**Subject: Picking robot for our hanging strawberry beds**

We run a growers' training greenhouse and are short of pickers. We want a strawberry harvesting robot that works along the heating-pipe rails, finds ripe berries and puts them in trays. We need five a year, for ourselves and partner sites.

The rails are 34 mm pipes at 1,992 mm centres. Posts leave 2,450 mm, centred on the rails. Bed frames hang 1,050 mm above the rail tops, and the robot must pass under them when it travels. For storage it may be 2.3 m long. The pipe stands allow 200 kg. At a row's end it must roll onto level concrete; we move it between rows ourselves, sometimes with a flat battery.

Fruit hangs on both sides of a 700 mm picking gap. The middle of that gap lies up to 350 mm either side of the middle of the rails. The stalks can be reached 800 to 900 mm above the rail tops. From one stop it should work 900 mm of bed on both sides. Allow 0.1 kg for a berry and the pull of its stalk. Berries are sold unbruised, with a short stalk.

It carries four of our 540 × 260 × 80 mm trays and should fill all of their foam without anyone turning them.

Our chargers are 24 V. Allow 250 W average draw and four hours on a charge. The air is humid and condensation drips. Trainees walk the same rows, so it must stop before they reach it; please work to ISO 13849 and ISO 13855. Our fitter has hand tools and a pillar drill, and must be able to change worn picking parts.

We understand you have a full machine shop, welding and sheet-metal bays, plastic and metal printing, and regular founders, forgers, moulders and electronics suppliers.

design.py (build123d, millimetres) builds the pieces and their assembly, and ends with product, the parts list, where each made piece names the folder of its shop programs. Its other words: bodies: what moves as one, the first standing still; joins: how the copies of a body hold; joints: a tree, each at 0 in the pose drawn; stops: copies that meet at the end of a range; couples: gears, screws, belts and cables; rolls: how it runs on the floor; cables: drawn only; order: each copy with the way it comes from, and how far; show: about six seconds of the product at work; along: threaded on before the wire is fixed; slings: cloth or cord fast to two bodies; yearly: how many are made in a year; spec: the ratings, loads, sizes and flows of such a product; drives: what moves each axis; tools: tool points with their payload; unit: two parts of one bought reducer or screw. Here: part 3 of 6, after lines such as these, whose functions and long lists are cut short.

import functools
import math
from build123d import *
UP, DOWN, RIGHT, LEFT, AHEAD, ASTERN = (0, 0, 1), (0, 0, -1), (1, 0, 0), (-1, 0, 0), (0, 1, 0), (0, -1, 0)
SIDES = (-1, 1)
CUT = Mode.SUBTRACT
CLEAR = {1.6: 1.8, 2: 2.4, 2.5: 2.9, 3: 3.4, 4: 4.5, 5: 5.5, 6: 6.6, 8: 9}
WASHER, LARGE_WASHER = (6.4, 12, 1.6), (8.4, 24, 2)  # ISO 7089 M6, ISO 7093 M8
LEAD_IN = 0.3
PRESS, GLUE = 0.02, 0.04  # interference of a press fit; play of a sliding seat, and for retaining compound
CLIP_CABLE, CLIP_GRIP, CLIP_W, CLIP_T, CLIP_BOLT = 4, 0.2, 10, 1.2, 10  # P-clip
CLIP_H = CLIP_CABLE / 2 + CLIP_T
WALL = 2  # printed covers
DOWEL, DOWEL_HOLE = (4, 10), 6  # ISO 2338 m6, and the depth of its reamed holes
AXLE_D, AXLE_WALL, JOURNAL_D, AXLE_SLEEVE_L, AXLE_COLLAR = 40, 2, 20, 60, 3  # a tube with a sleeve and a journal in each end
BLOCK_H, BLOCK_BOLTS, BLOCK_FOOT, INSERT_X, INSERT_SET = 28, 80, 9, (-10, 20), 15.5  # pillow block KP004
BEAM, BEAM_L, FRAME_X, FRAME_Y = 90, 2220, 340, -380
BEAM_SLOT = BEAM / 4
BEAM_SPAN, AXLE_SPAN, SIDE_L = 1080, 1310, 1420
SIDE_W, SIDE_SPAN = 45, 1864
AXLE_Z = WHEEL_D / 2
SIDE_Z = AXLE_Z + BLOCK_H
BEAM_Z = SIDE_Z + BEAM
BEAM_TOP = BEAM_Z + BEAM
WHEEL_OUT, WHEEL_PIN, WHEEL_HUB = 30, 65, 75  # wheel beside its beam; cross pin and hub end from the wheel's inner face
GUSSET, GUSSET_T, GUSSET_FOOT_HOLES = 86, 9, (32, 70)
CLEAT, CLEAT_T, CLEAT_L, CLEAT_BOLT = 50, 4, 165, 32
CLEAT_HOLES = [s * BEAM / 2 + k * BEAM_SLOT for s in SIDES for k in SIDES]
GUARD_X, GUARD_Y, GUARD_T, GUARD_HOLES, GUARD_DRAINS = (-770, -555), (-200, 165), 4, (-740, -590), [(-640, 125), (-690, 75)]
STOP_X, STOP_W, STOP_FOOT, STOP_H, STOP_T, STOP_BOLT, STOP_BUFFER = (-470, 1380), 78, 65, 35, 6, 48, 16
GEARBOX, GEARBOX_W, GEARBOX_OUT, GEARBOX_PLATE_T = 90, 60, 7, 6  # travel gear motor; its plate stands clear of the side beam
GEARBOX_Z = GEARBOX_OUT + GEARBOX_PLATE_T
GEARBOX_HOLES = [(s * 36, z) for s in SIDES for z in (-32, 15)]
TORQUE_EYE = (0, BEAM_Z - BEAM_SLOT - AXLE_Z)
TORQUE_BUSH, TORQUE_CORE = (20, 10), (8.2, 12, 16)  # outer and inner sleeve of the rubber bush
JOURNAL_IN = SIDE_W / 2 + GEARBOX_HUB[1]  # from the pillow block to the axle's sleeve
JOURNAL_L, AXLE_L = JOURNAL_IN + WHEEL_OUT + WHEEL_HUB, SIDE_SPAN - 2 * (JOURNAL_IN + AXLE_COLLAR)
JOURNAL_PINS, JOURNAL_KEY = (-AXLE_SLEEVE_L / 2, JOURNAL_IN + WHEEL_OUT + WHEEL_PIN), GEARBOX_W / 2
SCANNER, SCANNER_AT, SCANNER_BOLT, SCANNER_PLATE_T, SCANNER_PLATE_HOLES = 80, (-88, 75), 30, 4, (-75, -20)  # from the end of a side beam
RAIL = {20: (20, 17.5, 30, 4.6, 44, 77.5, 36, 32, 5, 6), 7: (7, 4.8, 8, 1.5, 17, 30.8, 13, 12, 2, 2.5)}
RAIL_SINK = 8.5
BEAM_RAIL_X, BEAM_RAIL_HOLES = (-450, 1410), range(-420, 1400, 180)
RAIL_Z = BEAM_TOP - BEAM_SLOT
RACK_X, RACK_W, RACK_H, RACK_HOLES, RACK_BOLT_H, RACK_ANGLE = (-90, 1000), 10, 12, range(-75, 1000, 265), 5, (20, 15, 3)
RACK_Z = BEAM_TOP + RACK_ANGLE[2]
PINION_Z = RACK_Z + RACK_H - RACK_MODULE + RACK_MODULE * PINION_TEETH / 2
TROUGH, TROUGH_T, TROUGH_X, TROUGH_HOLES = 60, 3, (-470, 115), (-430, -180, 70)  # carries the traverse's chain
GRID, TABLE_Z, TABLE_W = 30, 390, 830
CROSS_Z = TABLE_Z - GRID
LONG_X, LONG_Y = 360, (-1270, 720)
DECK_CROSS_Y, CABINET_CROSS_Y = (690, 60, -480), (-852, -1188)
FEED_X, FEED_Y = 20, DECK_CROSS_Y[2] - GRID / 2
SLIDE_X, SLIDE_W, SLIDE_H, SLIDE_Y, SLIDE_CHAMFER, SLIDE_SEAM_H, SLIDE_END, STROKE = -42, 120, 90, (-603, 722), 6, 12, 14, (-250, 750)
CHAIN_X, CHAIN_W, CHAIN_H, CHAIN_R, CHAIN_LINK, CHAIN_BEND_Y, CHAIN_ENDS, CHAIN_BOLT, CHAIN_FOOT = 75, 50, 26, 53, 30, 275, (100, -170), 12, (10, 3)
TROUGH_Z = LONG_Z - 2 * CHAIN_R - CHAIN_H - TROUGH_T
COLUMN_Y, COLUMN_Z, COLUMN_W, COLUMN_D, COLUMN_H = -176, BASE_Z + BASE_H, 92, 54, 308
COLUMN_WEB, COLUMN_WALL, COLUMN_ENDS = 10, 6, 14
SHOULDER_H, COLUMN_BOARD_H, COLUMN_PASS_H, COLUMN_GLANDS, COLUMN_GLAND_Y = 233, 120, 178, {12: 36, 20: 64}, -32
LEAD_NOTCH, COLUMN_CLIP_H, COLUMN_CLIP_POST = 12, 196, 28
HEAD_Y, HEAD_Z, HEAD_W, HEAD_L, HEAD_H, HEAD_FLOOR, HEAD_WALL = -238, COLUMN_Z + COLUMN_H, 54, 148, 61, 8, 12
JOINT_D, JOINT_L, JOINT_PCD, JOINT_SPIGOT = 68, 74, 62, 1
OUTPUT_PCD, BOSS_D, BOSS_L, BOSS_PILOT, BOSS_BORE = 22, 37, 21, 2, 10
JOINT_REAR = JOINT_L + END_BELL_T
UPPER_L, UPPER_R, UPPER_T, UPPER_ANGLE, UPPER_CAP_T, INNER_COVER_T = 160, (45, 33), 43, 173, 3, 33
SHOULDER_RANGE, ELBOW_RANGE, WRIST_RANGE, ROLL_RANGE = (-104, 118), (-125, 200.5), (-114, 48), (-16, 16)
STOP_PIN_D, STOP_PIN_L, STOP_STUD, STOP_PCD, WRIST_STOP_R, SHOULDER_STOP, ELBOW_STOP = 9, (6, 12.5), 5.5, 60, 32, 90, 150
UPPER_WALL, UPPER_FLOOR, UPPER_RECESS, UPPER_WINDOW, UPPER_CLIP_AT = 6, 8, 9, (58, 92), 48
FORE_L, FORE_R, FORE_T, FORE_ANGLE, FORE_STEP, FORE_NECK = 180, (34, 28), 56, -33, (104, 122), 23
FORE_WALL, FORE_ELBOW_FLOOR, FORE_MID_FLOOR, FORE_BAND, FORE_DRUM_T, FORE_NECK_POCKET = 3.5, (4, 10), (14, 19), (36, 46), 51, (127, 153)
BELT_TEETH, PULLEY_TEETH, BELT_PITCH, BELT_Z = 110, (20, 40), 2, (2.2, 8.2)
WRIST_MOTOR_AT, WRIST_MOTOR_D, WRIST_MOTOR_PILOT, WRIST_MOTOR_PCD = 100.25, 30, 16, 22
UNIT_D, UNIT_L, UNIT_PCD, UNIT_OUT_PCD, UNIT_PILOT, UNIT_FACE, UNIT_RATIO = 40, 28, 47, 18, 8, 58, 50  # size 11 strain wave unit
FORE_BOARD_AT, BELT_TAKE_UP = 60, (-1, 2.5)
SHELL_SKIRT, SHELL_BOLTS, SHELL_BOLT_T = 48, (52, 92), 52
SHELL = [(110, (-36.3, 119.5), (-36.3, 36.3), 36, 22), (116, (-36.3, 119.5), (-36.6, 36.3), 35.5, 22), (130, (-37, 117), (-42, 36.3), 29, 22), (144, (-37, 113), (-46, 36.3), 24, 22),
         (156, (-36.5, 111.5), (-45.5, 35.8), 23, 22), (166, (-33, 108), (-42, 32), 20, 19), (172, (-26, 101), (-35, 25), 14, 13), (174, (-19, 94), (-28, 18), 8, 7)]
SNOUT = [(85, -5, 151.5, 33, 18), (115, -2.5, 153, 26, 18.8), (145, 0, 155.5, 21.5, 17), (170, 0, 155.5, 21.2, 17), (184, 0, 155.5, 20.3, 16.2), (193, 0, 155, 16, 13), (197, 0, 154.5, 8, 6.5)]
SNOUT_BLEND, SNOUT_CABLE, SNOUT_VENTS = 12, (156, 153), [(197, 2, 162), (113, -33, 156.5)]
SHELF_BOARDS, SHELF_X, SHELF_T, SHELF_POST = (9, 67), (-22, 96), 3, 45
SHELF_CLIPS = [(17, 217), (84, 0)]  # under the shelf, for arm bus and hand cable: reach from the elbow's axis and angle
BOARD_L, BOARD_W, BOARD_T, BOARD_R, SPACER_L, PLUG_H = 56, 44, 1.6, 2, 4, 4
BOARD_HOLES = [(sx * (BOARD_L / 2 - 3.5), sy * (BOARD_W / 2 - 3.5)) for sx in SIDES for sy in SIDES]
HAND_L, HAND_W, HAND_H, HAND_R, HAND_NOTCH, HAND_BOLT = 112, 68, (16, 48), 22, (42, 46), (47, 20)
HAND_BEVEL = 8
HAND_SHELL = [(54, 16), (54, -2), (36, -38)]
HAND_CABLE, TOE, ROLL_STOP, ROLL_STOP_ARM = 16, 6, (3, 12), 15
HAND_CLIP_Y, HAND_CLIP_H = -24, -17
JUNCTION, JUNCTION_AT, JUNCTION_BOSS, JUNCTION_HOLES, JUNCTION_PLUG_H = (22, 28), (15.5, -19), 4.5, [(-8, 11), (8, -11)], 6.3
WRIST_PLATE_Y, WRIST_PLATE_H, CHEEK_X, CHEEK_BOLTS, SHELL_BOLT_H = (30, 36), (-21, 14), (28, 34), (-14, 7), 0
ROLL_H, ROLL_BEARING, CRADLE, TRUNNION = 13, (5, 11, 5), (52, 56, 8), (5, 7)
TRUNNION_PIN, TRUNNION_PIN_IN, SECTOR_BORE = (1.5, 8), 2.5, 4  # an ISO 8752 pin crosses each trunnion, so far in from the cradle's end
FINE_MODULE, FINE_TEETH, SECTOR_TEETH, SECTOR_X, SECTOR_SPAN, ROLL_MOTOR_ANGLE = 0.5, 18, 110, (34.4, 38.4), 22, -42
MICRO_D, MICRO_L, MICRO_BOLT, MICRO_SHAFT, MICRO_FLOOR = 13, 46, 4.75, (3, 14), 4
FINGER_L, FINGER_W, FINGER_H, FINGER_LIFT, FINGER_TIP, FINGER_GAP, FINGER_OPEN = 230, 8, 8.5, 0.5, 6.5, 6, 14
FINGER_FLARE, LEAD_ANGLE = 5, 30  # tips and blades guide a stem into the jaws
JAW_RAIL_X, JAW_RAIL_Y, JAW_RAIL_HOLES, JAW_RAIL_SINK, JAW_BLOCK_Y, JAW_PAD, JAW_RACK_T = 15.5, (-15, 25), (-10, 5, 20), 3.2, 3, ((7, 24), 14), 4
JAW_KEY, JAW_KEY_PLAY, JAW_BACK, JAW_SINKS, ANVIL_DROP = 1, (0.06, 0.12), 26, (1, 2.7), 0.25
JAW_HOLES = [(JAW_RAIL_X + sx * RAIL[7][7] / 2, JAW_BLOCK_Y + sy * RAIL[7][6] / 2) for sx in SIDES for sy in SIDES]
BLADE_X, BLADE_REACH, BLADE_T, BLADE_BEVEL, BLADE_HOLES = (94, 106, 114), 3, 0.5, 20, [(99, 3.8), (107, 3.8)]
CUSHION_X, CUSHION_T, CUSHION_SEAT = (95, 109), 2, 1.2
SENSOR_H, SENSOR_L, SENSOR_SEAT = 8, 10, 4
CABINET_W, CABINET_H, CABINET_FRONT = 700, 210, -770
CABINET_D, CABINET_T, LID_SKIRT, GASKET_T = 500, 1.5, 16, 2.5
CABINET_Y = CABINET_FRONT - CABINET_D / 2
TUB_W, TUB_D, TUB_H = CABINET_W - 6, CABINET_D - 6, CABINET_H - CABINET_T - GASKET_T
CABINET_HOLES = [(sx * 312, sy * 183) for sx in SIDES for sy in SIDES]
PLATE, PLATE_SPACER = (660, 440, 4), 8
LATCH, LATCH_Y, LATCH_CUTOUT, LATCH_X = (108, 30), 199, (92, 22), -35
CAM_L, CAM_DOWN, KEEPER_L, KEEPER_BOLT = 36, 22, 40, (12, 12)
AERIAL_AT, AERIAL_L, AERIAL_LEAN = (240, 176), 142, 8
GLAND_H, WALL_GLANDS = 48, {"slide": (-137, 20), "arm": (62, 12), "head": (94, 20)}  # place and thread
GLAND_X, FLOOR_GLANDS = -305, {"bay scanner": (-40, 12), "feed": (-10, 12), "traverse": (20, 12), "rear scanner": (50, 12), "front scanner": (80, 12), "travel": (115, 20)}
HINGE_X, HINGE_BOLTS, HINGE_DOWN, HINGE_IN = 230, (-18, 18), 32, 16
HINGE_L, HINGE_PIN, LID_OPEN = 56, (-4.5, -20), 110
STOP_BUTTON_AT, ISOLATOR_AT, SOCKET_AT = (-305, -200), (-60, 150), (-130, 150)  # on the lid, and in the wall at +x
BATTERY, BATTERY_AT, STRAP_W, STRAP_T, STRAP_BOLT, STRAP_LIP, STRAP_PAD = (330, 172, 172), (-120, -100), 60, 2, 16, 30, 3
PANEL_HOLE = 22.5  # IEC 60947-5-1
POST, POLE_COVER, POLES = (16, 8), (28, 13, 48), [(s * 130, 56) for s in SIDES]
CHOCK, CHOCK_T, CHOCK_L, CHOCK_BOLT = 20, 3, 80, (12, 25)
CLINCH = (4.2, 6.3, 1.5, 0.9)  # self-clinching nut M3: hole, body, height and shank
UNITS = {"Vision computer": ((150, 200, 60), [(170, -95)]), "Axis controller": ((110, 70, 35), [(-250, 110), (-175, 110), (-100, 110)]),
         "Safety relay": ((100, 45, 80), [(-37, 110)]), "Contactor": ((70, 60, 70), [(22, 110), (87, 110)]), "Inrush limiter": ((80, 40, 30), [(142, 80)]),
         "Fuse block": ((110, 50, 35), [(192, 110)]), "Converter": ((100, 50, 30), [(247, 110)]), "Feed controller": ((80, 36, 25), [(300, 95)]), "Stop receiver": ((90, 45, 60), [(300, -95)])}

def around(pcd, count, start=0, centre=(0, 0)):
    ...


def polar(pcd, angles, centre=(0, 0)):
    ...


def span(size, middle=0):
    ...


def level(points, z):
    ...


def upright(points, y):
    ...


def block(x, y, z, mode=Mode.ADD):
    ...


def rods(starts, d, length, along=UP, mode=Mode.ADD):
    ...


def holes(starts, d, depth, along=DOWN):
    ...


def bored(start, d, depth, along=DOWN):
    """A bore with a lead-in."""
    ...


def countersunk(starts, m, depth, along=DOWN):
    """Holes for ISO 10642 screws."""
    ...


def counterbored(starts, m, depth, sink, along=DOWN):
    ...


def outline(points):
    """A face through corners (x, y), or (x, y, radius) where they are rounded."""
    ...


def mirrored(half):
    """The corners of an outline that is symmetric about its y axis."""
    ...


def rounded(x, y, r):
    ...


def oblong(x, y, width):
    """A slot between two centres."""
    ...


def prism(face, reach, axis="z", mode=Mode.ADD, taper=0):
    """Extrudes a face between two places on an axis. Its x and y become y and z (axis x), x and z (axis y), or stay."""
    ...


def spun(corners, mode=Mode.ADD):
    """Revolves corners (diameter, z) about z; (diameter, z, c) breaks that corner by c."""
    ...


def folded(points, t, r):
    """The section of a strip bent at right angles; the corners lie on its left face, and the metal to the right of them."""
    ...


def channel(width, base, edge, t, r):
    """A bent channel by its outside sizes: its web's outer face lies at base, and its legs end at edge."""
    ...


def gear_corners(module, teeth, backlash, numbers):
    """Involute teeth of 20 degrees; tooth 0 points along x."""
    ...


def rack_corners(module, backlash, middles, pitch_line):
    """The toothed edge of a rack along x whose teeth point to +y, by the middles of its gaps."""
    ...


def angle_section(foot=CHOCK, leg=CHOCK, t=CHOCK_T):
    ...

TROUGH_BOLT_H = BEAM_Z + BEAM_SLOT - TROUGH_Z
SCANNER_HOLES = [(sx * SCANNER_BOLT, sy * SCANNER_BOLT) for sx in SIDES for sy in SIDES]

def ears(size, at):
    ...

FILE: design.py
def shell_body(wall):
    """The beige cover, or the room inside it: a sleeve over elbow motor and forearm that swells for the boards, and the snout."""
    def section(depth, x, y, elbow, far):
        (x0, x1), (y0, y1) = [(a + wall, b - wall) for a, b in (x, y)]
        return outline([(x0, y0, elbow - wall), (x1, y0, far - wall), (x1, y1, far - wall), (x0, y1, elbow - wall)]).moved(Pos(0, 0, depth - wall * max(depth - 156, 0) / 18))

    def oval(along, middle, depth, a, b):
        with BuildSketch() as face:
            Ellipse(a - wall, b - wall)
        return face.sketch.moved(Plane((along - wall * max(along - 184, 0) / 13, middle, depth), x_dir=AHEAD, z_dir=RIGHT).location)

    with BuildPart() as body:
        loft([section(*row) for row in SHELL])
        extrude(section(*SHELL[0]), amount=SHELL[0][0] - SHELL_SKIRT + wall, dir=DOWN)
        loft([oval(*row) for row in SNOUT])
        fillet(body.edges(Select.NEW), SNOUT_BLEND + wall)
    return body.part


def make_forearm_cover():
    along, depth = SNOUT_CABLE
    with BuildPart() as cover:
        add(shell_body(0))
        add(shell_body(WALL), mode=CUT)
        block((FORE_STEP[0] - 4, FORE_L), span(4 * FORE_R[0]), (0, FORE_T + 0.2), CUT)
        holes([(x, 2 * FORE_R[0], SHELL_BOLT_T) for x in SHELL_BOLTS], CLEAR[3], 4 * FORE_R[0], ASTERN)
        prism(oblong(span(6, along), depth, 6), (0, FORE_R[0]), "y", CUT)  # the hand cable's plug passes it
        holes(SNOUT_VENTS, 3, 9, LEFT)
    return cover.part


SHELF_POSTS = polar(JOINT_PCD, (60, 120, 240, 300))


def make_board_shelf():
    """It stands on four posts behind the elbow's module, and carries two boards under the cover."""
    (near, far), wide, narrow = SHELF_X, JOINT_PCD / 2 + 1, BOARD_W / 2 + 1
    with BuildSketch() as face:
        Circle(FORE_R[0])
        with Locations((near, 0)):
            Rectangle(far - near, 2 * wide, align=(Align.MIN, Align.CENTER), mode=Mode.INTERSECT)
        add(outline([(0, -wide), (22, -wide), (34, -narrow), (far, -narrow, 3), (far, narrow, 3), (34, narrow), (22, wide), (0, wide)]))
    with BuildPart() as shelf:
        prism(face.sketch, (0, SHELF_T))
        holes(level(SHELF_POSTS, 0), CLEAR[3], SHELF_T, UP)
        holes([(x + dx, y, 0) for x in SHELF_BOARDS for dx, y in BOARD_HOLES], 2.5, SHELF_T, UP)
        holes([Vector(reach, CLIP_BOLT).rotate(Axis.Z, angle) for reach, angle in SHELF_CLIPS], 4, SHELF_T, UP)
    return shelf.part


def pulley_d(teeth):
    """Over the teeth of a GT2 pulley."""
    return teeth * BELT_PITCH / math.pi - 0.51


PULLEY_SET_Z = 13


@functools.cache
def make_pulley(teeth, bore):
    d, low, top = pulley_d(teeth), BELT_Z[0] - 0.5, BELT_Z[1] + 0.5
    with BuildPart() as pulley:
        spun([(bore, low - 0.8), (d + 3.4, low - 0.8), (d + 3.4, low), (d, low), (d, top), (d + 3.4, top), (d + 3.4, top + 0.8), (bore + 9, top + 0.8), (bore + 9, 16.5), (bore, 16.5)])
        holes([(0, 0, PULLEY_SET_Z)], 3, bore + 5, RIGHT)
    return pulley.part


def make_wrist_belt():
    def loop(grow):
        small, big = [pulley_d(n) / 2 + grow for n in PULLEY_TEETH]
        s = (small - big) / (FORE_L - WRIST_MOTOR_AT)
        c = math.sqrt(1 - s * s)
        with BuildSketch() as face:
            Polygon(*[(x + r * s, side * r * c) for x, r, side in ((WRIST_MOTOR_AT, small, 1), (WRIST_MOTOR_AT, small, -1), (FORE_L, big, -1), (FORE_L, big, 1))], align=None)
            for x, r in ((WRIST_MOTOR_AT, small), (FORE_L, big)):
                with Locations((x, 0)):
                    Circle(r)
        return face.sketch
    with BuildPart() as belt:
        prism(loop(0.8), BELT_Z)
        prism(loop(0), BELT_Z, mode=CUT)
    return belt.part


def make_wrist_reducer():
    with BuildPart() as case:
        spun([(6.06, FORE_DRUM_T - UNIT_L), (UNIT_D, FORE_DRUM_T - UNIT_L, 0.5), (UNIT_D, FORE_DRUM_T), (54, FORE_DRUM_T), (54, FORE_DRUM_T + 4), (26.06, FORE_DRUM_T + 4), (26.06, FORE_DRUM_T - 8), (6.06, FORE_DRUM_T - 8)])
        holes(level(around(UNIT_PCD, 4, 45), FORE_DRUM_T), CLEAR[3], 4, UP)
    return case.part


def make_wrist_output():
    with BuildPart() as flange:
        spun([(0, FORE_DRUM_T - 7.95), (26, FORE_DRUM_T - 7.95), (26, UNIT_FACE), (UNIT_PILOT, UNIT_FACE), (UNIT_PILOT, UNIT_FACE + 2, LEAD_IN), (0, UNIT_FACE + 2)])
        holes(level(around(UNIT_OUT_PCD, 6), UNIT_FACE), 3, 8)
    return flange.part


# Hand
ROLL_CENTRES = FINE_MODULE * (FINE_TEETH + SECTOR_TEETH) / 2
ROLL_MOTOR = (-ROLL_CENTRES * math.sin(math.radians(ROLL_MOTOR_ANGLE)), ROLL_H - ROLL_CENTRES * math.cos(math.radians(ROLL_MOTOR_ANGLE)))
MICRO_HOLES = tuple((s * MICRO_BOLT, 0) for s in SIDES)
TRUNNION_PIN_XS = [s * (CRADLE[0] / 2 - TRUNNION_PIN_IN) for s in SIDES]
SECTOR_SET_ANGLE = -ROLL_MOTOR_ANGLE - 180 / SECTOR_TEETH  # from the trunnion's pin to the flat under the sector's set screw
CHEEK_BOLT_Y = sum(WRIST_PLATE_Y) / 2
TOE_H = STOP_PIN_D / 2 - WRIST_STOP_R * math.cos(math.radians(FORE_ANGLE - WRIST_RANGE[1]))
ROLL_STOPS = [tuple(Vector(s * ROLL_STOP_ARM, -(CRADLE[2] + ROLL_STOP[0]) / 2).rotate(Axis.Z, end) + (0, ROLL_H))[:2] for s, end in zip(SIDES[::-1], ROLL_RANGE)]


def make_wrist_plate():
    y, t = WRIST_PLATE_Y[0], WRIST_PLATE_Y[1] - WRIST_PLATE_Y[0]
    with BuildPart() as plate:
        block(span(2 * CHEEK_X[0]), WRIST_PLATE_Y, WRIST_PLATE_H)
        holes([(0, y, 0)], UNIT_PILOT, t, AHEAD)
        countersunk(upright(around(UNIT_OUT_PCD, 6), y), 3, t, AHEAD)
        for s in SIDES:
            holes([(s * CHEEK_X[0], CHEEK_BOLT_Y, z) for z in CHEEK_BOLTS], 3, 9, (-s, 0, 0))
    return plate.part


def make_cheek(side):
    """Carries one roll bearing, and a toe that meets the wrist's stop pin. The cheek at +x carries the roll motor, the other the roll's stops."""
    inner, outer, t, (low, top), back = side * CHEEK_X[0], side * CHEEK_X[1], CHEEK_X[1] - CHEEK_X[0], WRIST_PLATE_H, WALL - HAND_W / 2
    front = WRIST_PLATE_Y[1]
    with BuildPart() as cheek:
        prism(outline([(front, low), (front, TOE_H - 6.6), (front - 3.3, TOE_H - 6.6, 3.2), (front - 3.3, TOE_H, 3.2), (front + TOE, TOE_H), (front + TOE, top, 2), (13, top, 5), (6, ROLL_H + 8.5, 4), (-7, ROLL_H + 8.5, 4),
                       (back, 7), (back, low, 3)]), sorted((inner, outer)), "x")
        bored((inner, 0, ROLL_H), ROLL_BEARING[1] + GLUE, ROLL_BEARING[2], (side, 0, 0))
        holes([(inner, 0, ROLL_H)], 9.5, t, (side, 0, 0))
        holes([(inner, CHEEK_BOLT_Y, z) for z in CHEEK_BOLTS], CLEAR[3], t, (side, 0, 0))
        holes([((inner + outer) / 2, back, SHELL_BOLT_H)], 2.5, 8, AHEAD)
        if side > 0:
            holes([(inner, *ROLL_MOTOR)], 4, t, RIGHT)
            counterbored([(outer, ROLL_MOTOR[0] + y, ROLL_MOTOR[1]) for y, _ in MICRO_HOLES], 1.6, t, t - MICRO_FLOOR, LEFT)
        else:
            holes([(inner, *p) for p in ROLL_STOPS], ROLL_STOP[0], t, LEFT)
    return cheek.part


def make_motor_cheek():
    return make_cheek(1)


def make_idler_cheek():
    return make_cheek(-1)


def make_cradle():
    """Its origin lies on the roll axis. The two ledges stop the open fingers."""
    (length, width, t), ledge = CRADLE, FINGER_OPEN / 2 + JAW_BLOCK_Y + RAIL[7][5] / 2
    with BuildPart() as cradle:
        block(span(length), span(width), span(t))
        for s in SIDES:
            block(span(15, s * JAW_RAIL_X), (s * ledge, s * width / 2), (0, t))
            counterbored([(s * JAW_RAIL_X, s * y, -t / 2) for y in JAW_RAIL_HOLES], 3, t, JAW_RAIL_SINK, UP)
            holes([(s * length / 2, 0, 0)], TRUNNION[0], TRUNNION[1] - 0.5, (-s, 0, 0))
        holes([(x, 0, t / 2) for x in TRUNNION_PIN_XS], TRUNNION_PIN[0], t)
        holes([(0, 0, -t / 2)], MICRO_D + 0.5, t - MICRO_FLOOR, UP)
        holes([(0, 0, t / 2)], 4, t)
        holes([(0, y, t / 2) for y, _ in MICRO_HOLES], CLEAR[1.6], t)
    return cradle.part


TRUNNION_FLAT_X, TRUNNION_FLAT_Z = SECTOR_BORE / 2 - 0.3, SECTOR_X[0] - CRADLE[0] / 2 + 0.5


@functools.cache
def make_trunnion():
    """Its collar lies against the cradle on z = 0, and a pin crosses its seat. The bearing is bonded on the journal; the sector is pressed on the end, and its set screw bears on the flat."""
    seat, d, pressed, journal = TRUNNION[0] + PRESS, SECTOR_BORE + PRESS, TRUNNION[1] - 2, ROLL_BEARING[0] - 0.03
    across = Vector(RIGHT).rotate(Axis.Z, -SECTOR_SET_ANGLE)
    collar, step, end = [x - CRADLE[0] / 2 for x in (CHEEK_X[0], *SECTOR_X)]
    with BuildPart() as pin:
        spun([(0, -pressed), (seat, -pressed, LEAD_IN), (seat, 0), (6.8, 0), (6.8, collar), (journal, collar), (journal, step, 0.2), (d, step), (d, end, LEAD_IN), (0, end)])
        holes([Vector(0, 0, -TRUNNION_PIN_IN) - across * seat], TRUNNION_PIN[0], 2 * seat, across)
        block((TRUNNION_FLAT_X, d), span(d), (TRUNNION_FLAT_Z, end), CUT)
    return pin.part


FINE_PINION, FINE_HUB, FINE_SET_Z, MICRO_FLAT = (4.2, 8.2), 7.5, 6.2, 0.3  # face width and length over the hub
FINE_BACKLASH = 0.04


@functools.cache
def make_fine_pinion():
    face, length = FINE_PINION
    with BuildPart() as pinion:
        prism(outline(gear_corners(FINE_MODULE, FINE_TEETH, FINE_BACKLASH, range(FINE_TEETH))), (0, face))
        rods([(0, 0, face)], FINE_HUB, length - face)
        holes([(0, 0, 0)], MICRO_SHAFT[0], length, UP)
        holes([(0, 0, FINE_SET_Z)], 2, FINE_HUB, RIGHT)
    return pinion.part


def sector_blank(r):
    """A hub and a fan whose middle tooth gap faces the pinion."""
    middle = 180 / SECTOR_TEETH
    rim = lambda a: Vector(r, 0).rotate(Axis.Z, middle + a)
    hub = lambda a: Vector(5.5, 0).rotate(Axis.Z, middle + a)
    with BuildSketch() as fan:
        with BuildLine():
            ThreePointArc(rim(-SECTOR_SPAN), rim(0), rim(SECTOR_SPAN))
            Line(rim(SECTOR_SPAN), hub(100))
            ThreePointArc(hub(100), hub(180), hub(260))
            Line(hub(260), rim(-SECTOR_SPAN))
        make_face()
    return fan.sketch


def make_roll_sector():
    t = SECTOR_X[1] - SECTOR_X[0]
    with BuildPart() as sector:
        prism(sector_blank(FINE_MODULE * (SECTOR_TEETH / 2 + 1) + 0.01), (0, t))
        prism(outline([*gear_corners(FINE_MODULE, SECTOR_TEETH, FINE_BACKLASH, range(-9, 11)), (-10, 20), (-10, -20)]), (0, t), mode=Mode.INTERSECT)
        holes([(0, 0, 0)], SECTOR_BORE, t, UP)
        holes([(0, 0, t / 2)], 2, 6, LEFT)
    return sector.part


LEAD_SLOPE = math.tan(math.radians(LEAD_ANGLE))
JAW_RACK_Y = (-10.5, JAW_PAD[1])
FINGER_HOLES, RACK_ONLY_HOLES = [[(x, y) for x, y in JAW_HOLES if s * y > 0] for s in (1, -1)]
JAW_PITCH_X = FINE_MODULE * FINE_TEETH / 2
JAW_GAPS = [-FINGER_GAP / 2 + k * math.pi * FINE_MODULE for k in range(-4, 11)]

def rack_body(edge):
    """The rack behind its front edge. Its grooves key it to the carriage below and to the finger above."""
    low, top = JAW_RACK_Y
    prism(outline([(JAW_BACK, low), (JAW_PITCH_X - FINE_MODULE, low), *edge, (JAW_PITCH_X - FINE_MODULE, top), (JAW_BACK, top)]), (-JAW_RACK_T - JAW_KEY, 0))
    for z, play in zip((0, -JAW_RACK_T), JAW_KEY_PLAY):
        block(span(RAIL[7][4] + play, JAW_RAIL_X), JAW_RACK_Y, (z - JAW_KEY, z), CUT)
    holes(level(FINGER_HOLES, 0), CLEAR[2], JAW_RACK_T)
    counterbored(level(RACK_ONLY_HOLES, -JAW_KEY), 2, JAW_RACK_T, JAW_SINKS[0])


@functools.cache
def make_finger_rack():
    """It lies under its finger, with the same origin."""
    with BuildPart() as rack:
        rack_body([(-x, y) for y, x in rack_corners(FINE_MODULE, FINE_BACKLASH, JAW_GAPS, -JAW_PITCH_X)])
    return rack.part


@functools.cache
def make_finger():
    """Its gripping face lies on y = 0. The blade goes on at +x; the end at -x is the other blade's anvil."""
    tip, (pad, pad_w), seat = FINGER_L / 2, JAW_PAD, CUSHION_X[0] - 1
    nose = [(seat - 4, 0), (seat, CUSHION_SEAT), (tip - FINGER_FLARE, CUSHION_SEAT), (tip, CUSHION_SEAT + FINGER_FLARE * LEAD_SLOPE), (tip, FINGER_TIP, 2), (seat - 5, FINGER_TIP), (70, FINGER_W)]
    with BuildPart() as finger:
        prism(outline([*nose, (pad[1] + 3, FINGER_W, 4), (pad[1], pad_w), (pad[0], pad_w), (pad[0] - 3, FINGER_W, 4), *[(-p[0], *p[1:]) for p in reversed(nose)]]), (-JAW_KEY, FINGER_H))
        for x in ((-tip, pad[0]), (pad[1], tip)):
            block(x, (0, pad_w), (-JAW_KEY, FINGER_LIFT), CUT)
        block((-tip, 6 - seat), (0, pad_w), (FINGER_H - ANVIL_DROP, FINGER_H), CUT)
        counterbored(level(FINGER_HOLES, FINGER_H), 2, FINGER_H + JAW_KEY, JAW_SINKS[1])
        holes(level(BLADE_HOLES, FINGER_H), 2, FINGER_H)
    return finger.part


def blade_blank():
    """The edge runs from the heel to the shoulder, and a blunt slope from there to the tip."""
    heel, shoulder, tip = BLADE_X
    prism(outline([(heel, -BLADE_REACH), (shoulder, -BLADE_REACH), (tip, (tip - shoulder) * LEAD_SLOPE - BLADE_REACH), (tip, FINGER_TIP, 1), (heel, FINGER_TIP)]), (0, BLADE_T))
    holes(level(BLADE_HOLES, BLADE_T), CLEAR[2], BLADE_T)


@functools.cache
def make_blade():
    bevel = BLADE_T / math.tan(math.radians(BLADE_BEVEL))
    with BuildPart() as blade:
        blade_blank()
        prism(outline([(-BLADE_REACH, 0), (bevel - BLADE_REACH, BLADE_T), (-BLADE_REACH, BLADE_T)]), BLADE_X[::2], "x", CUT)
    return blade.part


@functools.cache
def make_cushion():
    with BuildPart() as cushion:
        prism(rounded(span(CUSHION_X[1] - CUSHION_X[0]), span(FINGER_H - 1.5), 0.5), (0, CUSHION_T))
    return cushion.part


JUNCTION_FACE = Plane((JUNCTION_AT[0], WALL + JUNCTION_BOSS - HAND_W / 2, JUNCTION_AT[1]), x_dir=LEFT, z_dir=AHEAD)


def make_junction_board():
    with BuildPart() as board:
        prism(rounded(span(JUNCTION[0]), span(JUNCTION[1]), BOARD_R), (0, BOARD_T))
        holes(level(JUNCTION_HOLES, 0), 2.2, BOARD_T, UP)
    return board.part


def make_hand_shell():
    (top, rim), (_, knee), (foot, low) = HAND_SHELL
    with BuildPart() as shell:
        prism(outline(mirrored([(top, rim), (top, knee, 8), (foot, low, 10)])), span(HAND_W), "y")
        prism(outline(mirrored([(top - WALL, rim), (top - WALL, knee + 0.5, 6), (foot - 1.2, low + WALL, 8)])), span(HAND_W - 2 * WALL), "y", CUT)
        block(span(2 * (HAND_BOLT[0] - 4)), (WRIST_PLATE_Y[0] - 0.5, HAND_W), (WRIST_PLATE_H[0] - 0.3, rim), CUT)
        for sx in SIDES:
            rods([(sx * (top - SENSOR_SEAT), 0, SENSOR_H)], 12, SENSOR_SEAT - 1, (sx, 0, 0))
            holes([(sx * top, 0, SENSOR_H)], 6.2, SENSOR_SEAT, (-sx, 0, 0))
            holes([(sx * sum(CHEEK_X) / 2, -HAND_W / 2, SHELL_BOLT_H)], CLEAR[2.5], WALL, AHEAD)
            for sy in SIDES:
                block((sx * (HAND_BOLT[0] - 4), sx * (top - 1)), (sy * (HAND_W / 2 - 8), sy * (HAND_W / 2 - WALL)), (rim - 6, HAND_BOLT[1] + 4))
                holes([(sx * HAND_BOLT[0], sy * HAND_W / 2, HAND_BOLT[1])], 1.7, 8, (0, -sy, 0))
        holes([(0, -HAND_W / 2, 0)], HAND_CABLE, WALL, AHEAD)  # on the wrist's axis, so that the cable only twists
        prism(rounded((-CLIP_BOLT - CLIP_W / 2, CLIP_H), span(CLIP_W, HAND_CLIP_H), 2), (1 - HAND_W / 2, HAND_CLIP_Y), "y")
        holes([(-CLIP_BOLT, HAND_CLIP_Y, HAND_CLIP_H)], 2.8, 8, ASTERN)
        bosses = [JUNCTION_FACE.from_local_coords(p) for p in level(JUNCTION_HOLES, 0)]
        rods(bosses, 5.5, JUNCTION_BOSS + 1, ASTERN)
        holes(bosses, 1.7, JUNCTION_BOSS + 1, ASTERN)
    return shell.part


def hand_body(wall):
    """The hand's white cover, or the room inside it; its long top edges are bevelled."""
    (low, top), half, bevel = HAND_H, HAND_W / 2 - wall, HAND_BEVEL - 0.6 * wall
    with BuildPart() as body:
        prism(outline(mirrored([(HAND_L / 2 - wall, low), (HAND_L / 2 - wall, top - wall, HAND_R - wall)])), span(HAND_W), "y")
        prism(outline(mirrored([(half, low), (half, top - wall - bevel, 4 - wall), (half - bevel, top - wall, 4 - wall)])), span(HAND_L), "x", Mode.INTERSECT)
    return body.part


def make_hand_cover():
    with BuildPart() as cover:
        add(hand_body(0))
        add(hand_body(WALL), mode=CUT)
        for s in SIDES:
            block((s * HAND_NOTCH[0], s * HAND_L), span(HAND_NOTCH[1]), HAND_H, CUT)
            holes([(s * HAND_BOLT[0], -HAND_W / 2, HAND_BOLT[1])], 2.5, HAND_W, AHEAD)
    return cover.part


@functools.cache
def make_fruit_sensor():
    with BuildPart() as sensor:
        spun([(0, -SENSOR_L), (6, -SENSOR_L), (6, 0), (8, 0), (8, 1.5), (0, 1.5)])
    return sensor.part


# Cabinet
def pan(width, depth, base, edge):
    """A sheet with four flanges and a relief at each corner."""
    t, short = CABINET_T, 4 * CABINET_T + 3
    prism(channel(width, base, edge, t, t), span(depth - short), "y")
    prism(channel(depth, base, edge, t, t), span(width - short), "x")


HINGE_HOLES = [s * HINGE_X + x for s in SIDES for x in HINGE_BOLTS]
KEEPER_H = CABINET_H - CAM_DOWN + CHOCK_T
KEEPER_HOLES = [(LATCH_X + s * KEEPER_BOLT[0], TUB_D / 2, KEEPER_H - KEEPER_BOLT[1]) for s in SIDES]


def make_cabinet_tub():
    with BuildPart() as tub:
        pan(TUB_W, TUB_D, 0, TUB_H)
        holes(level(CABINET_HOLES, 0), CLEAR[6], CABINET_T, UP)
        for x, m in WALL_GLANDS.values():
            holes([(x, TUB_D / 2, GLAND_H)], m + 0.3, CABINET_T, ASTERN)
        for y, m in FLOOR_GLANDS.values():
            holes([(GLAND_X, y, 0)], m + 0.3, CABINET_T, UP)
        holes(upright([AERIAL_AT], TUB_D / 2), 12.3, CABINET_T, ASTERN)
        holes([(TUB_W / 2, *at) for at in (ISOLATOR_AT, SOCKET_AT)], PANEL_HOLE, CABINET_T, LEFT)
        holes([(x, -TUB_D / 2, CABINET_H - HINGE_DOWN) for x in HINGE_HOLES], CLINCH[0], CABINET_T, AHEAD)
        holes(KEEPER_HOLES, CLEAR[3], CABINET_T, ASTERN)
    return tub.part


def make_cabinet_lid():
    with BuildPart() as lid:
        pan(CABINET_W, CABINET_D, 0, -LID_SKIRT)
        prism(rounded(span(LATCH_CUTOUT[0]), span(LATCH_CUTOUT[1], LATCH_Y), 2), (-CABINET_T, 0), mode=CUT)
        holes(level([STOP_BUTTON_AT], 0), PANEL_HOLE, CABINET_T)
        holes([(x, HINGE_IN - CABINET_D / 2, 0) for x in HINGE_HOLES], CLINCH[0], CABINET_T)
    return lid.part


def make_lid_gasket():
    """As the latch squeezes it, from 3.5."""
    with BuildPart() as gasket:
        prism(rounded(span(TUB_W - 0.2), span(TUB_D - 0.2), 2), (0, GASKET_T))
        prism(rounded(span(TUB_W - 16), span(TUB_D - 16), 2), (0, GASKET_T), mode=CUT)
    return gasket.part


STRAP_HOLES = [(sx * STRAP_W / 4, sy * (BATTERY[1] / 2 + STRAP_BOLT)) for sx in SIDES for sy in SIDES]
CHOCK_HOLES = [(sx * (BATTERY[0] / 2 + CHOCK_BOLT[0]), sy * CHOCK_BOLT[1]) for sx in SIDES for sy in SIDES]
UNIT_HOLES = [p for size, places in UNITS.values() for at in places for p in ears(size, at)]


def make_mounting_plate():
    with BuildPart() as plate:
        prism(rounded(span(PLATE[0]), span(PLATE[1]), 10), (0, PLATE[2]))
        holes(level(CABINET_HOLES, 0), CLEAR[6], PLATE[2], UP)
        prism(rounded(span(24, GLAND_X), (FLOOR_GLANDS["bay scanner"][0] - 10, FLOOR_GLANDS["travel"][0] + 14), 8), (0, PLATE[2]), mode=CUT)
        holes(level([*UNIT_HOLES, *[(BATTERY_AT[0] + x, BATTERY_AT[1] + y) for x, y in STRAP_HOLES + CHOCK_HOLES]], 0), 4, PLATE[2], UP)
    return plate.part


def make_battery():
    length, width, height = BATTERY
    with BuildPart() as battery:
        prism(rounded(span(width), (0, height), 4), span(length), "x")
        rods(level(POLES, height), *POST)
    return battery.part


@functools.cache
def make_pole_clamp(length):
    """An insulated clamp for a battery's post; the long one holds the main fuse."""
    width, height, _ = POLE_COVER
    with BuildPart() as clamp:
        prism(rounded((-width / 2, length - width / 2), span(width), 5), (0, height))
        holes([(0, 0, 0)], POST[0], POST[1] + 1, UP)
    return clamp.part


@functools.cache
def make_battery_strap():
    """One on each side hooks over the battery's edge."""
    half, top, toe = BATTERY[1] / 2, BATTERY[2] + STRAP_PAD, BATTERY[1] / 2 + STRAP_BOLT + 9
    with BuildPart() as strap:
        prism(folded([(toe, 0), (half, 0), (half, top), (half - STRAP_LIP, top)], STRAP_T, STRAP_T), span(STRAP_W), "x")
        holes(level([(x, y) for x, y in STRAP_HOLES if y > 0], 0), CLEAR[4], STRAP_T, UP)
    return strap.part


@functools.cache
def make_strap_pad():
    """As the strap squeezes it, from 4."""
    with BuildPart() as pad:
        block(span(STRAP_W), (BATTERY[1] / 2 - STRAP_LIP, BATTERY[1] / 2 - 5), (BATTERY[2], BATTERY[2] + STRAP_PAD))
    return pad.part


@functools.cache
def make_battery_chock():
    with BuildPart() as chock:
        prism(angle_section(), span(CHOCK_L), "y")
        holes([(CHOCK_BOLT[0], s * CHOCK_BOLT[1], 0) for s in SIDES], CLEAR[4], CHOCK_T, UP)
    return chock.part


@functools.cache
def make_clinch_nut():
    shank_d, body, height, shank_l = CLINCH
    with BuildPart() as nut:
        spun([(3, -shank_l), (shank_d, -shank_l), (shank_d, 0), (body, 0), (body, height), (3, height)])
    return nut.part


def make_latch():
    """Its handle is drawn folded down, as part of the case."""
    with BuildPart() as latch:
        prism(rounded(span(LATCH[0]), span(LATCH[1]), 2), (0, 3))
        chamfer(latch.edges().group_by(Axis.Z)[-1], 1)
        prism(rounded(span(LATCH_CUTOUT[0] - 0.2), span(LATCH_CUTOUT[1] - 0.2), 2), (-20, 0))
        prism(rounded(span(94), span(23), 11), (1, 3), mode=CUT)
        prism(rounded(span(90), span(19), 9), (1, 3.5))
        holes([(LATCH_X, 0, 3.5)], 9, 2)
        holes([(LATCH_X, 0, -20)], 8.06, 14, UP)
        prism(outline(mirrored([(LATCH_CUTOUT[1] / 2 - 0.5, -CABINET_T - 5), (LATCH_CUTOUT[1] / 2 + 0.5, -CABINET_T)])), span(40), "x")
    return latch.part


def make_latch_cam():
    """It turns about z, under the latch."""
    with BuildPart() as cam:
        prism(oblong((0, CAM_L - 8), 0, 16).rotate(Axis.Z, 90), (-CAM_DOWN - 3, -CAM_DOWN))
        chamfer(cam.edges().group_by(Axis.Z)[-1], 1.5)
        rods([(0, 0, -CAM_DOWN)], 8, CAM_DOWN - 6.1)
    return cam.part


def make_keeper():
    """Its heel lies on the x axis; the cam goes under its flange."""
    with BuildPart() as keeper:
        prism(angle_section().rotate(Axis.Z, 180), span(KEEPER_L), "x")
        holes([(s * KEEPER_BOLT[0], 0, -KEEPER_BOLT[1]) for s in SIDES], 3, CHOCK_T, ASTERN)
    return keeper.part


@functools.cache
def make_corner_angle():
    with BuildPart() as corner:
        prism(angle_section(), (2 * CABINET_T, TUB_H))
    return corner.part


@functools.cache
def make_tub_leaf():
    """Both leaves have their origin on the lid's rear top edge. This one has the pin, and lugs that stop the open lid."""
    (y, z), wall, inner = HINGE_PIN, (CABINET_D - TUB_D) / 2, HINGE_L / 4 + 0.1
    lug = outline([(-0.8, 0), (2.2, 0), (2.2, 9), (-0.8, 9)]).rotate(Axis.Z, LID_OPEN).moved(Pos(y, z))
    with BuildPart() as leaf:
        block(span(HINGE_L), (0, wall), (-HINGE_DOWN - 7, z))
        for x in ((-HINGE_L / 2, -inner), (inner, HINGE_L / 2)):
            rods([(x[0], y, z)], 8, x[1] - x[0], RIGHT)
            block(x, (y, wall), (z - 3.5, z))
            prism(lug, x, "x")
        rods([(-HINGE_L / 2, y, z)], 4, HINGE_L, RIGHT)
        holes([(x, 0, -HINGE_DOWN) for x in HINGE_BOLTS], CLEAR[3], wall, AHEAD)
    return leaf.part


@functools.cache
def make_lid_leaf():
    y, z = HINGE_PIN
    with BuildPart() as leaf:
        prism(outline([(HINGE_IN + 8, 0), (HINGE_IN + 8, 2), (y + 2.2, 2), (y + 2.2, z + 4.5), (-0.3, z + 4.5), (-0.3, 0)]), span(HINGE_L), "x")
        block(span(HINGE_L / 2), (y + 2.2, -0.3), (z, z + 5))
        rods([(-HINGE_L / 4, y, z)], 8, HINGE_L / 2, RIGHT)
        holes([(-HINGE_L / 4, y, z)], 4.06, HINGE_L / 2, RIGHT)
        holes([(x, HINGE_IN, 2) for x in HINGE_BOLTS], CLEAR[3], 2)
    return leaf.part


def make_aerial():
    """Its stud points to -y through the cabinet's wall."""
    elbow = Vector(0, 14, 0)
    with BuildPart() as aerial:
        rods([(0, -9, 0)], 12, 9, AHEAD)
        rods([(0, 0, 0)], 18, 22, AHEAD)
        way = Vector(UP).rotate(Axis.Y, -AERIAL_LEAN)
        rods([elbow], 14, 30, way)
        with Locations(Plane(elbow + way * 30, z_dir=way)):
            Cone(8, 4, 22, align=(Align.CENTER, Align.CENTER, Align.MIN))
        rods([elbow], 8, 24 + AERIAL_L, way)
    return aerial.part


@functools.cache
def make_panel_switch(head, high):
    with BuildPart() as switch:
        spun([(0, -45), (21, -45), (21, -12), (22, -12), (22, 0), (30, 0), (30, 8), (20, 8), (20, high - 12), (head, high - 12), (head, high, 5), (0, high)])
    return switch.part


# Where each copy stands, which body carries it, and the order in which the copies go in
AT, BODIES, JOINS, BENCHES = {}, {}, [], [[]]


def facing(point, z=UP, x=None):
    return Plane(point, x_dir=x, z_dir=z).location


def numbers(vector):
    return [round(c, 4) + 0 for c in vector]


def join(copies, host, kind):
    JOINS.extend([copy, host, kind] for copy in copies)


def aside():
    """What follows is built on a bench of its own, until bring() fetches it."""
    BENCHES.append([])


class Station:
    """Places pieces on one body, in the coordinates of one frame."""

    def __init__(self, body, frame=Location()):
        self.body, self.frame = body, frame

    def on(self, shift=Location(), body=None):
        return Station(body or self.body, self.frame * shift)

    def point(self, p=(0, 0, 0)):
        return numbers((self.frame * Pos(*p)).position)

    def way(self, v=UP):
        return numbers((self.frame * Pos(*v)).position - self.frame.position)

    def place(self, name, spots=(Location(),), body=None):
        places = AT.setdefault(name, [])
        copies = [f"{name}-{len(places) + k + 1}" for k in range(len(spots))]
        places += [self.frame * spot for spot in spots]
        BODIES.setdefault(body or self.body, []).extend(copies)
        return copies

    def step(self, copies, way=UP, travel=150):
        BENCHES[-1].append({"put": copies, "from": self.way(way), "travel": travel})
        return copies

    def put(self, name, spots=(Location(),), way=UP, travel=150, body=None):
        return self.step(self.place(name, spots, body), way, travel)

    def unit(self, parts, way=UP, travel=150):
        """The parts of a bought unit, each with its places and body, in one step."""
        return self.step([copy for part in parts for copy in self.place(*part)], way, travel)

    def bring(self, name, way=UP, travel=150):
        steps = BENCHES.pop()
        BENCHES[-1].append({"group": name, "steps": steps})
        self.step(["@" + name], way, travel)

    def screws(self, kind, m, length, heads, way=UP):
        """Screws by the points that their heads bear on, and the way that the heads look."""
        size = f"{m}x{length}" if kind == "Tapping" else f"M{m}x{length}"
        lock = "" if kind == "Tapping" else ", thread lock" if kind == "Set" or m < 3 else ", nylon patch" if m < 5 else ""
        return self.put(f"{kind} screw {size}{lock}", [facing(p, way) for p in heads], way, length + 10)

    def slot_nuts(self, grid, m, points, out, slide, travel):
        return self.put(f"Slot nut {grid} M{m}", [facing(p, out, slide) for p in points], slide, travel)

    def dowels(self, host, mouths, way=UP):
        """Pressed half way into the host's holes."""
        join(self.put("Dowel", [facing(Vector(p) - Vector(way) * DOWEL[1] / 2, way) for p in mouths], way, 20), host, "press")

    def bearing(self, name, spot, turning, way=UP, travel=150):
        return self.unit([(name + " outer ring", [spot]), (name + " inner ring", [spot], turning)], way, travel)


BEAM_YS, SIDE_XS, AXLE_YS = [FRAME_Y + s * BEAM_SPAN / 2 for s in SIDES], [FRAME_X + s * SIDE_SPAN / 2 for s in SIDES], [FRAME_Y + s * AXLE_SPAN / 2 for s in SIDES]
AXLES = ("rear axle", "front axle")
FRAME, TABLE = Station("frame"), Station("table")
GEARBOX_SEAT = FRAME.on(facing((SIDE_XS[0] + SIDE_W / 2, AXLE_YS[0], AXLE_Z), RIGHT, AHEAD))
TRAVERSE_DRIVE = TABLE.on(facing((0, CABINET_CROSS_Y[0] - GRID, PINION_Z), ASTERN, RIGHT))
SLIDE = TABLE.on(Pos(SLIDE_X, 0, TABLE_Z))
CHAIN = TABLE.on(Pos(CHAIN_X, 0, TABLE_Z))
TROUGH_SEAT = FRAME.on(Pos(0, BEAM_YS[0] + BEAM / 2, TROUGH_Z))
SCANNER_SEATS = {name: FRAME.on(Pos(SIDE_XS[side], FRAME_Y + end * SIDE_L / 2, BEAM_Z) * Rot(0, 0, 90 - 90 * end)) for name, side, end in (("front", 0, 1), ("rear", 1, -1), ("bay", 0, -1))}
FEED = TABLE.on(Pos(FEED_X, 0, CROSS_Z))
CABINET = TABLE.on(Pos(0, CABINET_Y, TABLE_Z))
COLUMN = Station("carriage", Pos(SLIDE_X, COLUMN_Y, COLUMN_Z))
HEAD_SEAT = Station("carriage", Pos(SLIDE_X, HEAD_Y, HEAD_Z))
SHOULDER = COLUMN.on(facing((0, -COLUMN_WEB - JOINT_REAR, SHOULDER_H), AHEAD, RIGHT))


def link_frame(origin, angle):
    """x runs along a link that leans so far from upright toward +x; z points toward the cabinet."""
    return facing(origin, ASTERN, Vector(UP).rotate(Axis.Y, angle))


UPPER = Station("upper arm", link_frame(SHOULDER.point((0, 0, UPPER_RECESS - BOSS_L)), UPPER_ANGLE))
ELBOW_Z = FORE_ELBOW_FLOOR[1] + JOINT_SPIGOT
FORE = Station("forearm", link_frame(UPPER.point((UPPER_L, 0, UPPER_T + BOSS_L - ELBOW_Z)), FORE_ANGLE))
ELBOW = FORE.on(Pos(0, 0, ELBOW_Z) * Rot(0, 0, -60))
SHELF = FORE.on(Pos(0, 0, ELBOW_Z + JOINT_REAR + SHELF_POST))
COLUMN_BOARD, WRIST_BOARD = COLUMN.on(facing((0, -COLUMN_WEB, COLUMN_BOARD_H), ASTERN, UP)), FORE.on(Pos(FORE_BOARD_AT, 0, FORE_MID_FLOOR[1]) * Rot(0, 0, 90))
ELBOW_BOARD, HAND_BOARD = [SHELF.on(Pos(x, 0, SHELF_T)) for x in SHELF_BOARDS]
SHOULDER_CLOCK, ELBOW_CLOCK = Rot(0, 0, UPPER_ANGLE - 90), Rot(0, 0, FORE_ANGLE - UPPER_ANGLE)
HAND = Station("hand", Pos(*FORE.point((FORE_L, 0, UNIT_FACE + WRIST_PLATE_Y[1]))))
CRADLE_SEAT = HAND.on(Pos(0, 0, ROLL_H), "cradle")
JUNCTION_SEAT = HAND.on(JUNCTION_FACE.location)
COLUMN_CLIP, UPPER_CLIP = COLUMN.on(facing((0, COLUMN_CLIP_POST, COLUMN_CLIP_H), AHEAD, RIGHT)), UPPER.on(facing((UPPER_CLIP_AT, 0, UPPER_RECESS + UPPER_FLOOR), UP, AHEAD))
BUS_CLIP, SNOUT_CLIP = [SHELF.on(Rot(0, 0, angle) * facing((reach, 0, 0), DOWN, AHEAD)) for reach, angle in SHELF_CLIPS]
HAND_CLIP = HAND.on(facing((0, HAND_CLIP_Y, HAND_CLIP_H), AHEAD, LEFT))


def build_axle(y, body, driven):
    """Axle, gear motor and pillow blocks are put together on the bench, and lifted under the frame."""
    shaft, seat = Station(body, Pos(FRAME_X, y, AXLE_Z)), GEARBOX_SEAT
    ends, journals = [shaft.on(facing((s * (SIDE_SPAN / 2 - JOURNAL_IN), 0, 0), (s, 0, 0), UP)) for s in SIDES], []
    pin = lambda end, z: end.put("Cross pin", [facing((-AXLE_D / 2, 0, z), RIGHT, UP)], RIGHT, 45)  # drawn as the hole closes it
    aside()
    tube, = shaft.put("Axle")
    for end, name in zip(ends, ("Drive journal" if driven else "Journal", "Journal")):
        sleeve, = end.put("Axle sleeve")
        journals += end.put(name)
        join([tube, journals[-1]], sleeve, "glue")
        join(pin(end, JOURNAL_PINS[0]), journals[-1], "press")
    if driven:
        join(ends[0].put("Axle key", [Pos(0, 0, JOURNAL_KEY)], RIGHT, 20), journals[0], "glue")
        aside()
        plate, = seat.put("Gearbox plate", [Pos(0, 0, GEARBOX_OUT)])
        join(seat.put("Torque bush", [Pos(*TORQUE_EYE, GEARBOX_OUT + GEARBOX_PLATE_T / 2)], travel=30), plate, "press")
        seat.unit([("Travel motor", [Pos(0, 0, GEARBOX_Z)]), ("Travel output", [Rot(0, 0, 90)], body)])
        seat.screws("Cap", 6, 16, level(GEARBOX_HOLES, GEARBOX_OUT), DOWN)
        seat.bring("travel drive", DOWN, JOURNAL_L + 80)
        seat.put("Axle spacer", [Pos(0, 0, INSERT_X[1] - SIDE_W / 2)], DOWN, JOURNAL_L, body)
    for x, s in zip(SIDE_XS, SIDES):
        FRAME.unit([("Pillow housing", [Pos(x, y, SIDE_Z)]), ("Pillow insert", [Pos(x, y, AXLE_Z)], body)], (s, 0, 0))
    FRAME.bring(body, DOWN, 200)
    FRAME.screws("Cap", 8, 20, [(x, y + s * BLOCK_BOLTS / 2, SIDE_Z - BLOCK_FOOT) for x in SIDE_XS for s in SIDES], DOWN)
    shaft.screws("Set", 5, 5, [(s * SIDE_SPAN / 2 + INSERT_SET, 0, (GLUE - JOURNAL_D) / 2 - 5) for s in SIDES], DOWN)
    if driven:
        seat.put("Washer M8", [Pos(*TORQUE_EYE, 0)], AHEAD, 50)
        seat.screws("Cap", 8, 30, level([TORQUE_EYE], LARGE_WASHER[2] + TORQUE_CORE[2]))
    for end, journal in zip(ends, journals):
        end.put("Wheel", [Pos(0, 0, JOURNAL_IN + WHEEL_OUT)])
        join(pin(end, JOURNAL_PINS[1]), journal, "press")


def build_frame():
    beam_in = lambda s: FRAME_Y + s * (BEAM_SPAN - BEAM) / 2
    feet = [(x, beam_in(s) - s * y, BEAM_Z) for x in SIDE_XS for s in SIDES for y in GUSSET_FOOT_HOLES]
    heels = lambda s, out=0: [(x, beam_in(s) - s * out, BEAM_Z + BEAM / 2 + k * BEAM_SLOT) for x in SIDE_XS for k in SIDES]
    pillows = lambda z: [(x, y + s * BLOCK_BOLTS / 2, z) for x in SIDE_XS for y in AXLE_YS for s in SIDES]
    on_top = lambda z: [(x + s * STOP_BOLT, y + k * BEAM_SLOT, z) for x, s in zip(STOP_X, SIDES) for y in BEAM_YS for k in SIDES]
    guard = lambda z: [(x, BEAM_YS[1] + k * BEAM_SLOT, z) for x in GUARD_HOLES for k in SIDES]
    rack = lambda z: [(x, BEAM_YS[0] + BEAM_SLOT, z) for x in RACK_HOLES]
    FRAME.put("Side beam", [Pos(SIDE_XS[0], FRAME_Y, SIDE_Z + BEAM / 2)])
    FRAME.put("Cross beam", [Pos(FRAME_X, y, BEAM_Z + BEAM / 2) for y in BEAM_YS])
    FRAME.put("Side beam", [Pos(SIDE_XS[1], FRAME_Y, SIDE_Z + BEAM / 2)], AHEAD, SIDE_L)
    FRAME.slot_nuts(45, 8, feet, UP, AHEAD, SIDE_L)
    FRAME.slot_nuts(45, 8, pillows(SIDE_Z), DOWN, AHEAD, SIDE_L)
    FRAME.slot_nuts(45, 4, rack(BEAM_TOP), UP, RIGHT, BEAM_L)
    TROUGH_SEAT.slot_nuts(45, 5, [(x, 0, TROUGH_BOLT_H) for x in TROUGH_HOLES], AHEAD, RIGHT, BEAM_L)
    FRAME.slot_nuts(45, 8, [*on_top(BEAM_TOP)[:4], *guard(BEAM_TOP)], UP, LEFT, 300)
    FRAME.slot_nuts(45, 8, on_top(BEAM_TOP)[4:], UP, RIGHT, 60)
    for s in SIDES:
        for k, nuts in zip(SIDES, (heels(s)[:2], heels(s)[2:])):
            FRAME.slot_nuts(45, 8, [*[(x - k * (SIDE_W / 2 + CLEAT_BOLT), y, z) for x, y, z in nuts], *nuts], (0, -s, 0), (k, 0, 0), 260)
        FRAME.put("Gusset", [Pos(x, beam_in(s), BEAM_Z) * Rot(0, 0, 90 + 90 * s) for x in SIDE_XS])
        FRAME.screws("Cap", 8, 20, heels(s, GUSSET_T), (0, -s, 0))
    FRAME.screws("Cap", 8, 20, [(x, y, z + GUSSET_T) for x, y, z in feet])
    for turn, sx, sy in ((0, -1, -1), (90, 1, -1), (180, 1, 1), (270, -1, 1)):
        corner = FRAME.on(Pos(FRAME_X + sx * (SIDE_SPAN - SIDE_W) / 2, beam_in(sy), BEAM_Z))
        on_side, on_cross = lambda out: [(-sx * out, -sy * CLEAT_BOLT, z) for z in CLEAT_HOLES[:2]], lambda out: [(-sx * CLEAT_BOLT, -sy * out, z) for z in CLEAT_HOLES[2:]]
        corner.slot_nuts(45, 8, on_side(0), (-sx, 0, 0), (0, sy, 0), 300)
        corner.put("Corner cleat", [Rot(0, 0, turn)], (-sx, -sy, 0), 40)
        corner.screws("Cap", 8, 16, on_side(CLEAT_T), (-sx, 0, 0))
        corner.screws("Cap", 8, 16, on_cross(CLEAT_T), (0, -sy, 0))
    GEARBOX_SEAT.slot_nuts(45, 8, level([TORQUE_EYE], 0), UP, LEFT, 150)

    for y, body in zip(AXLE_YS, AXLES):
        build_axle(y, body, body == "rear axle")

    for s, y in zip(SIDES, BEAM_YS):
        face = FRAME.on(facing((0, y + s * BEAM / 2, RAIL_Z), (0, s, 0), RIGHT))
        face.slot_nuts(45, 5, [(x, 0, 0) for x in BEAM_RAIL_HOLES], UP, RIGHT, BEAM_L)
        face.unit([("Beam rail",), ("Beam block", [Pos(k * LONG_X, 0, 0) for k in SIDES], "table")])
        face.screws("Cap", 5, 20, [(x, 0, RAIL[20][1] - RAIL_SINK) for x in BEAM_RAIL_HOLES])
    leg_y = BEAM_YS[0] + BEAM_SLOT - RACK_W / 2 - RACK_ANGLE[2]
    FRAME.put("Rack angle", [Pos(sum(RACK_X) / 2, leg_y, BEAM_TOP)])
    FRAME.screws("Flat", 4, 12, rack(RACK_Z))
    FRAME.put("Traverse rack", [Pos(0, BEAM_YS[0] + BEAM_SLOT, RACK_Z)])
    FRAME.screws("Button", 4, 12, [(x, leg_y, RACK_Z + RACK_BOLT_H) for x in RACK_HOLES], ASTERN)
    TROUGH_SEAT.put("Chain trough", way=AHEAD)
    TROUGH_SEAT.screws("Button", 5, 12, [(x, TROUGH_T, TROUGH_BOLT_H) for x in TROUGH_HOLES], AHEAD)
    for name, seat in SCANNER_SEATS.items():
        bolts = [(0, y) for y in SCANNER_PLATE_HOLES]
        seat.slot_nuts(45, 8, level(bolts, 0), UP, AHEAD, 100)
        aside()
        seat.put("Scanner plate")
        seat.put("Scanner", [Pos(*SCANNER_AT, 0)], DOWN)
        seat.on(Pos(*SCANNER_AT, 0)).screws("Button", 5, 12, level(SCANNER_HOLES, SCANNER_PLATE_T))
        seat.bring(name + " scanner", travel=40)
        seat.screws("Cap", 8, 16, level(bolts, SCANNER_PLATE_T))
    FRAME.put("Wheel guard", [Pos(0, BEAM_YS[1], BEAM_TOP)])
    FRAME.screws("Cap", 8, 16, guard(BEAM_TOP + GUARD_T))
    for x, s in zip(STOP_X, SIDES):
        FRAME.put("End stop", [Pos(x, y, BEAM_TOP) * Rot(0, 0, 90 + 90 * s) for y in BEAM_YS])
        FRAME.put("Short buffer", [facing((x, y + k * BEAM_SLOT, BEAM_TOP + STOP_BUFFER), (-s, 0, 0)) for y, k in zip(BEAM_YS, SIDES)], (-s, 0, 0), 30)
    FRAME.put("Washer M8", [Pos(*p) for p in on_top(BEAM_TOP + STOP_T)], travel=10)
    FRAME.screws("Cap", 8, 20, on_top(BEAM_TOP + STOP_T + LARGE_WASHER[2]))
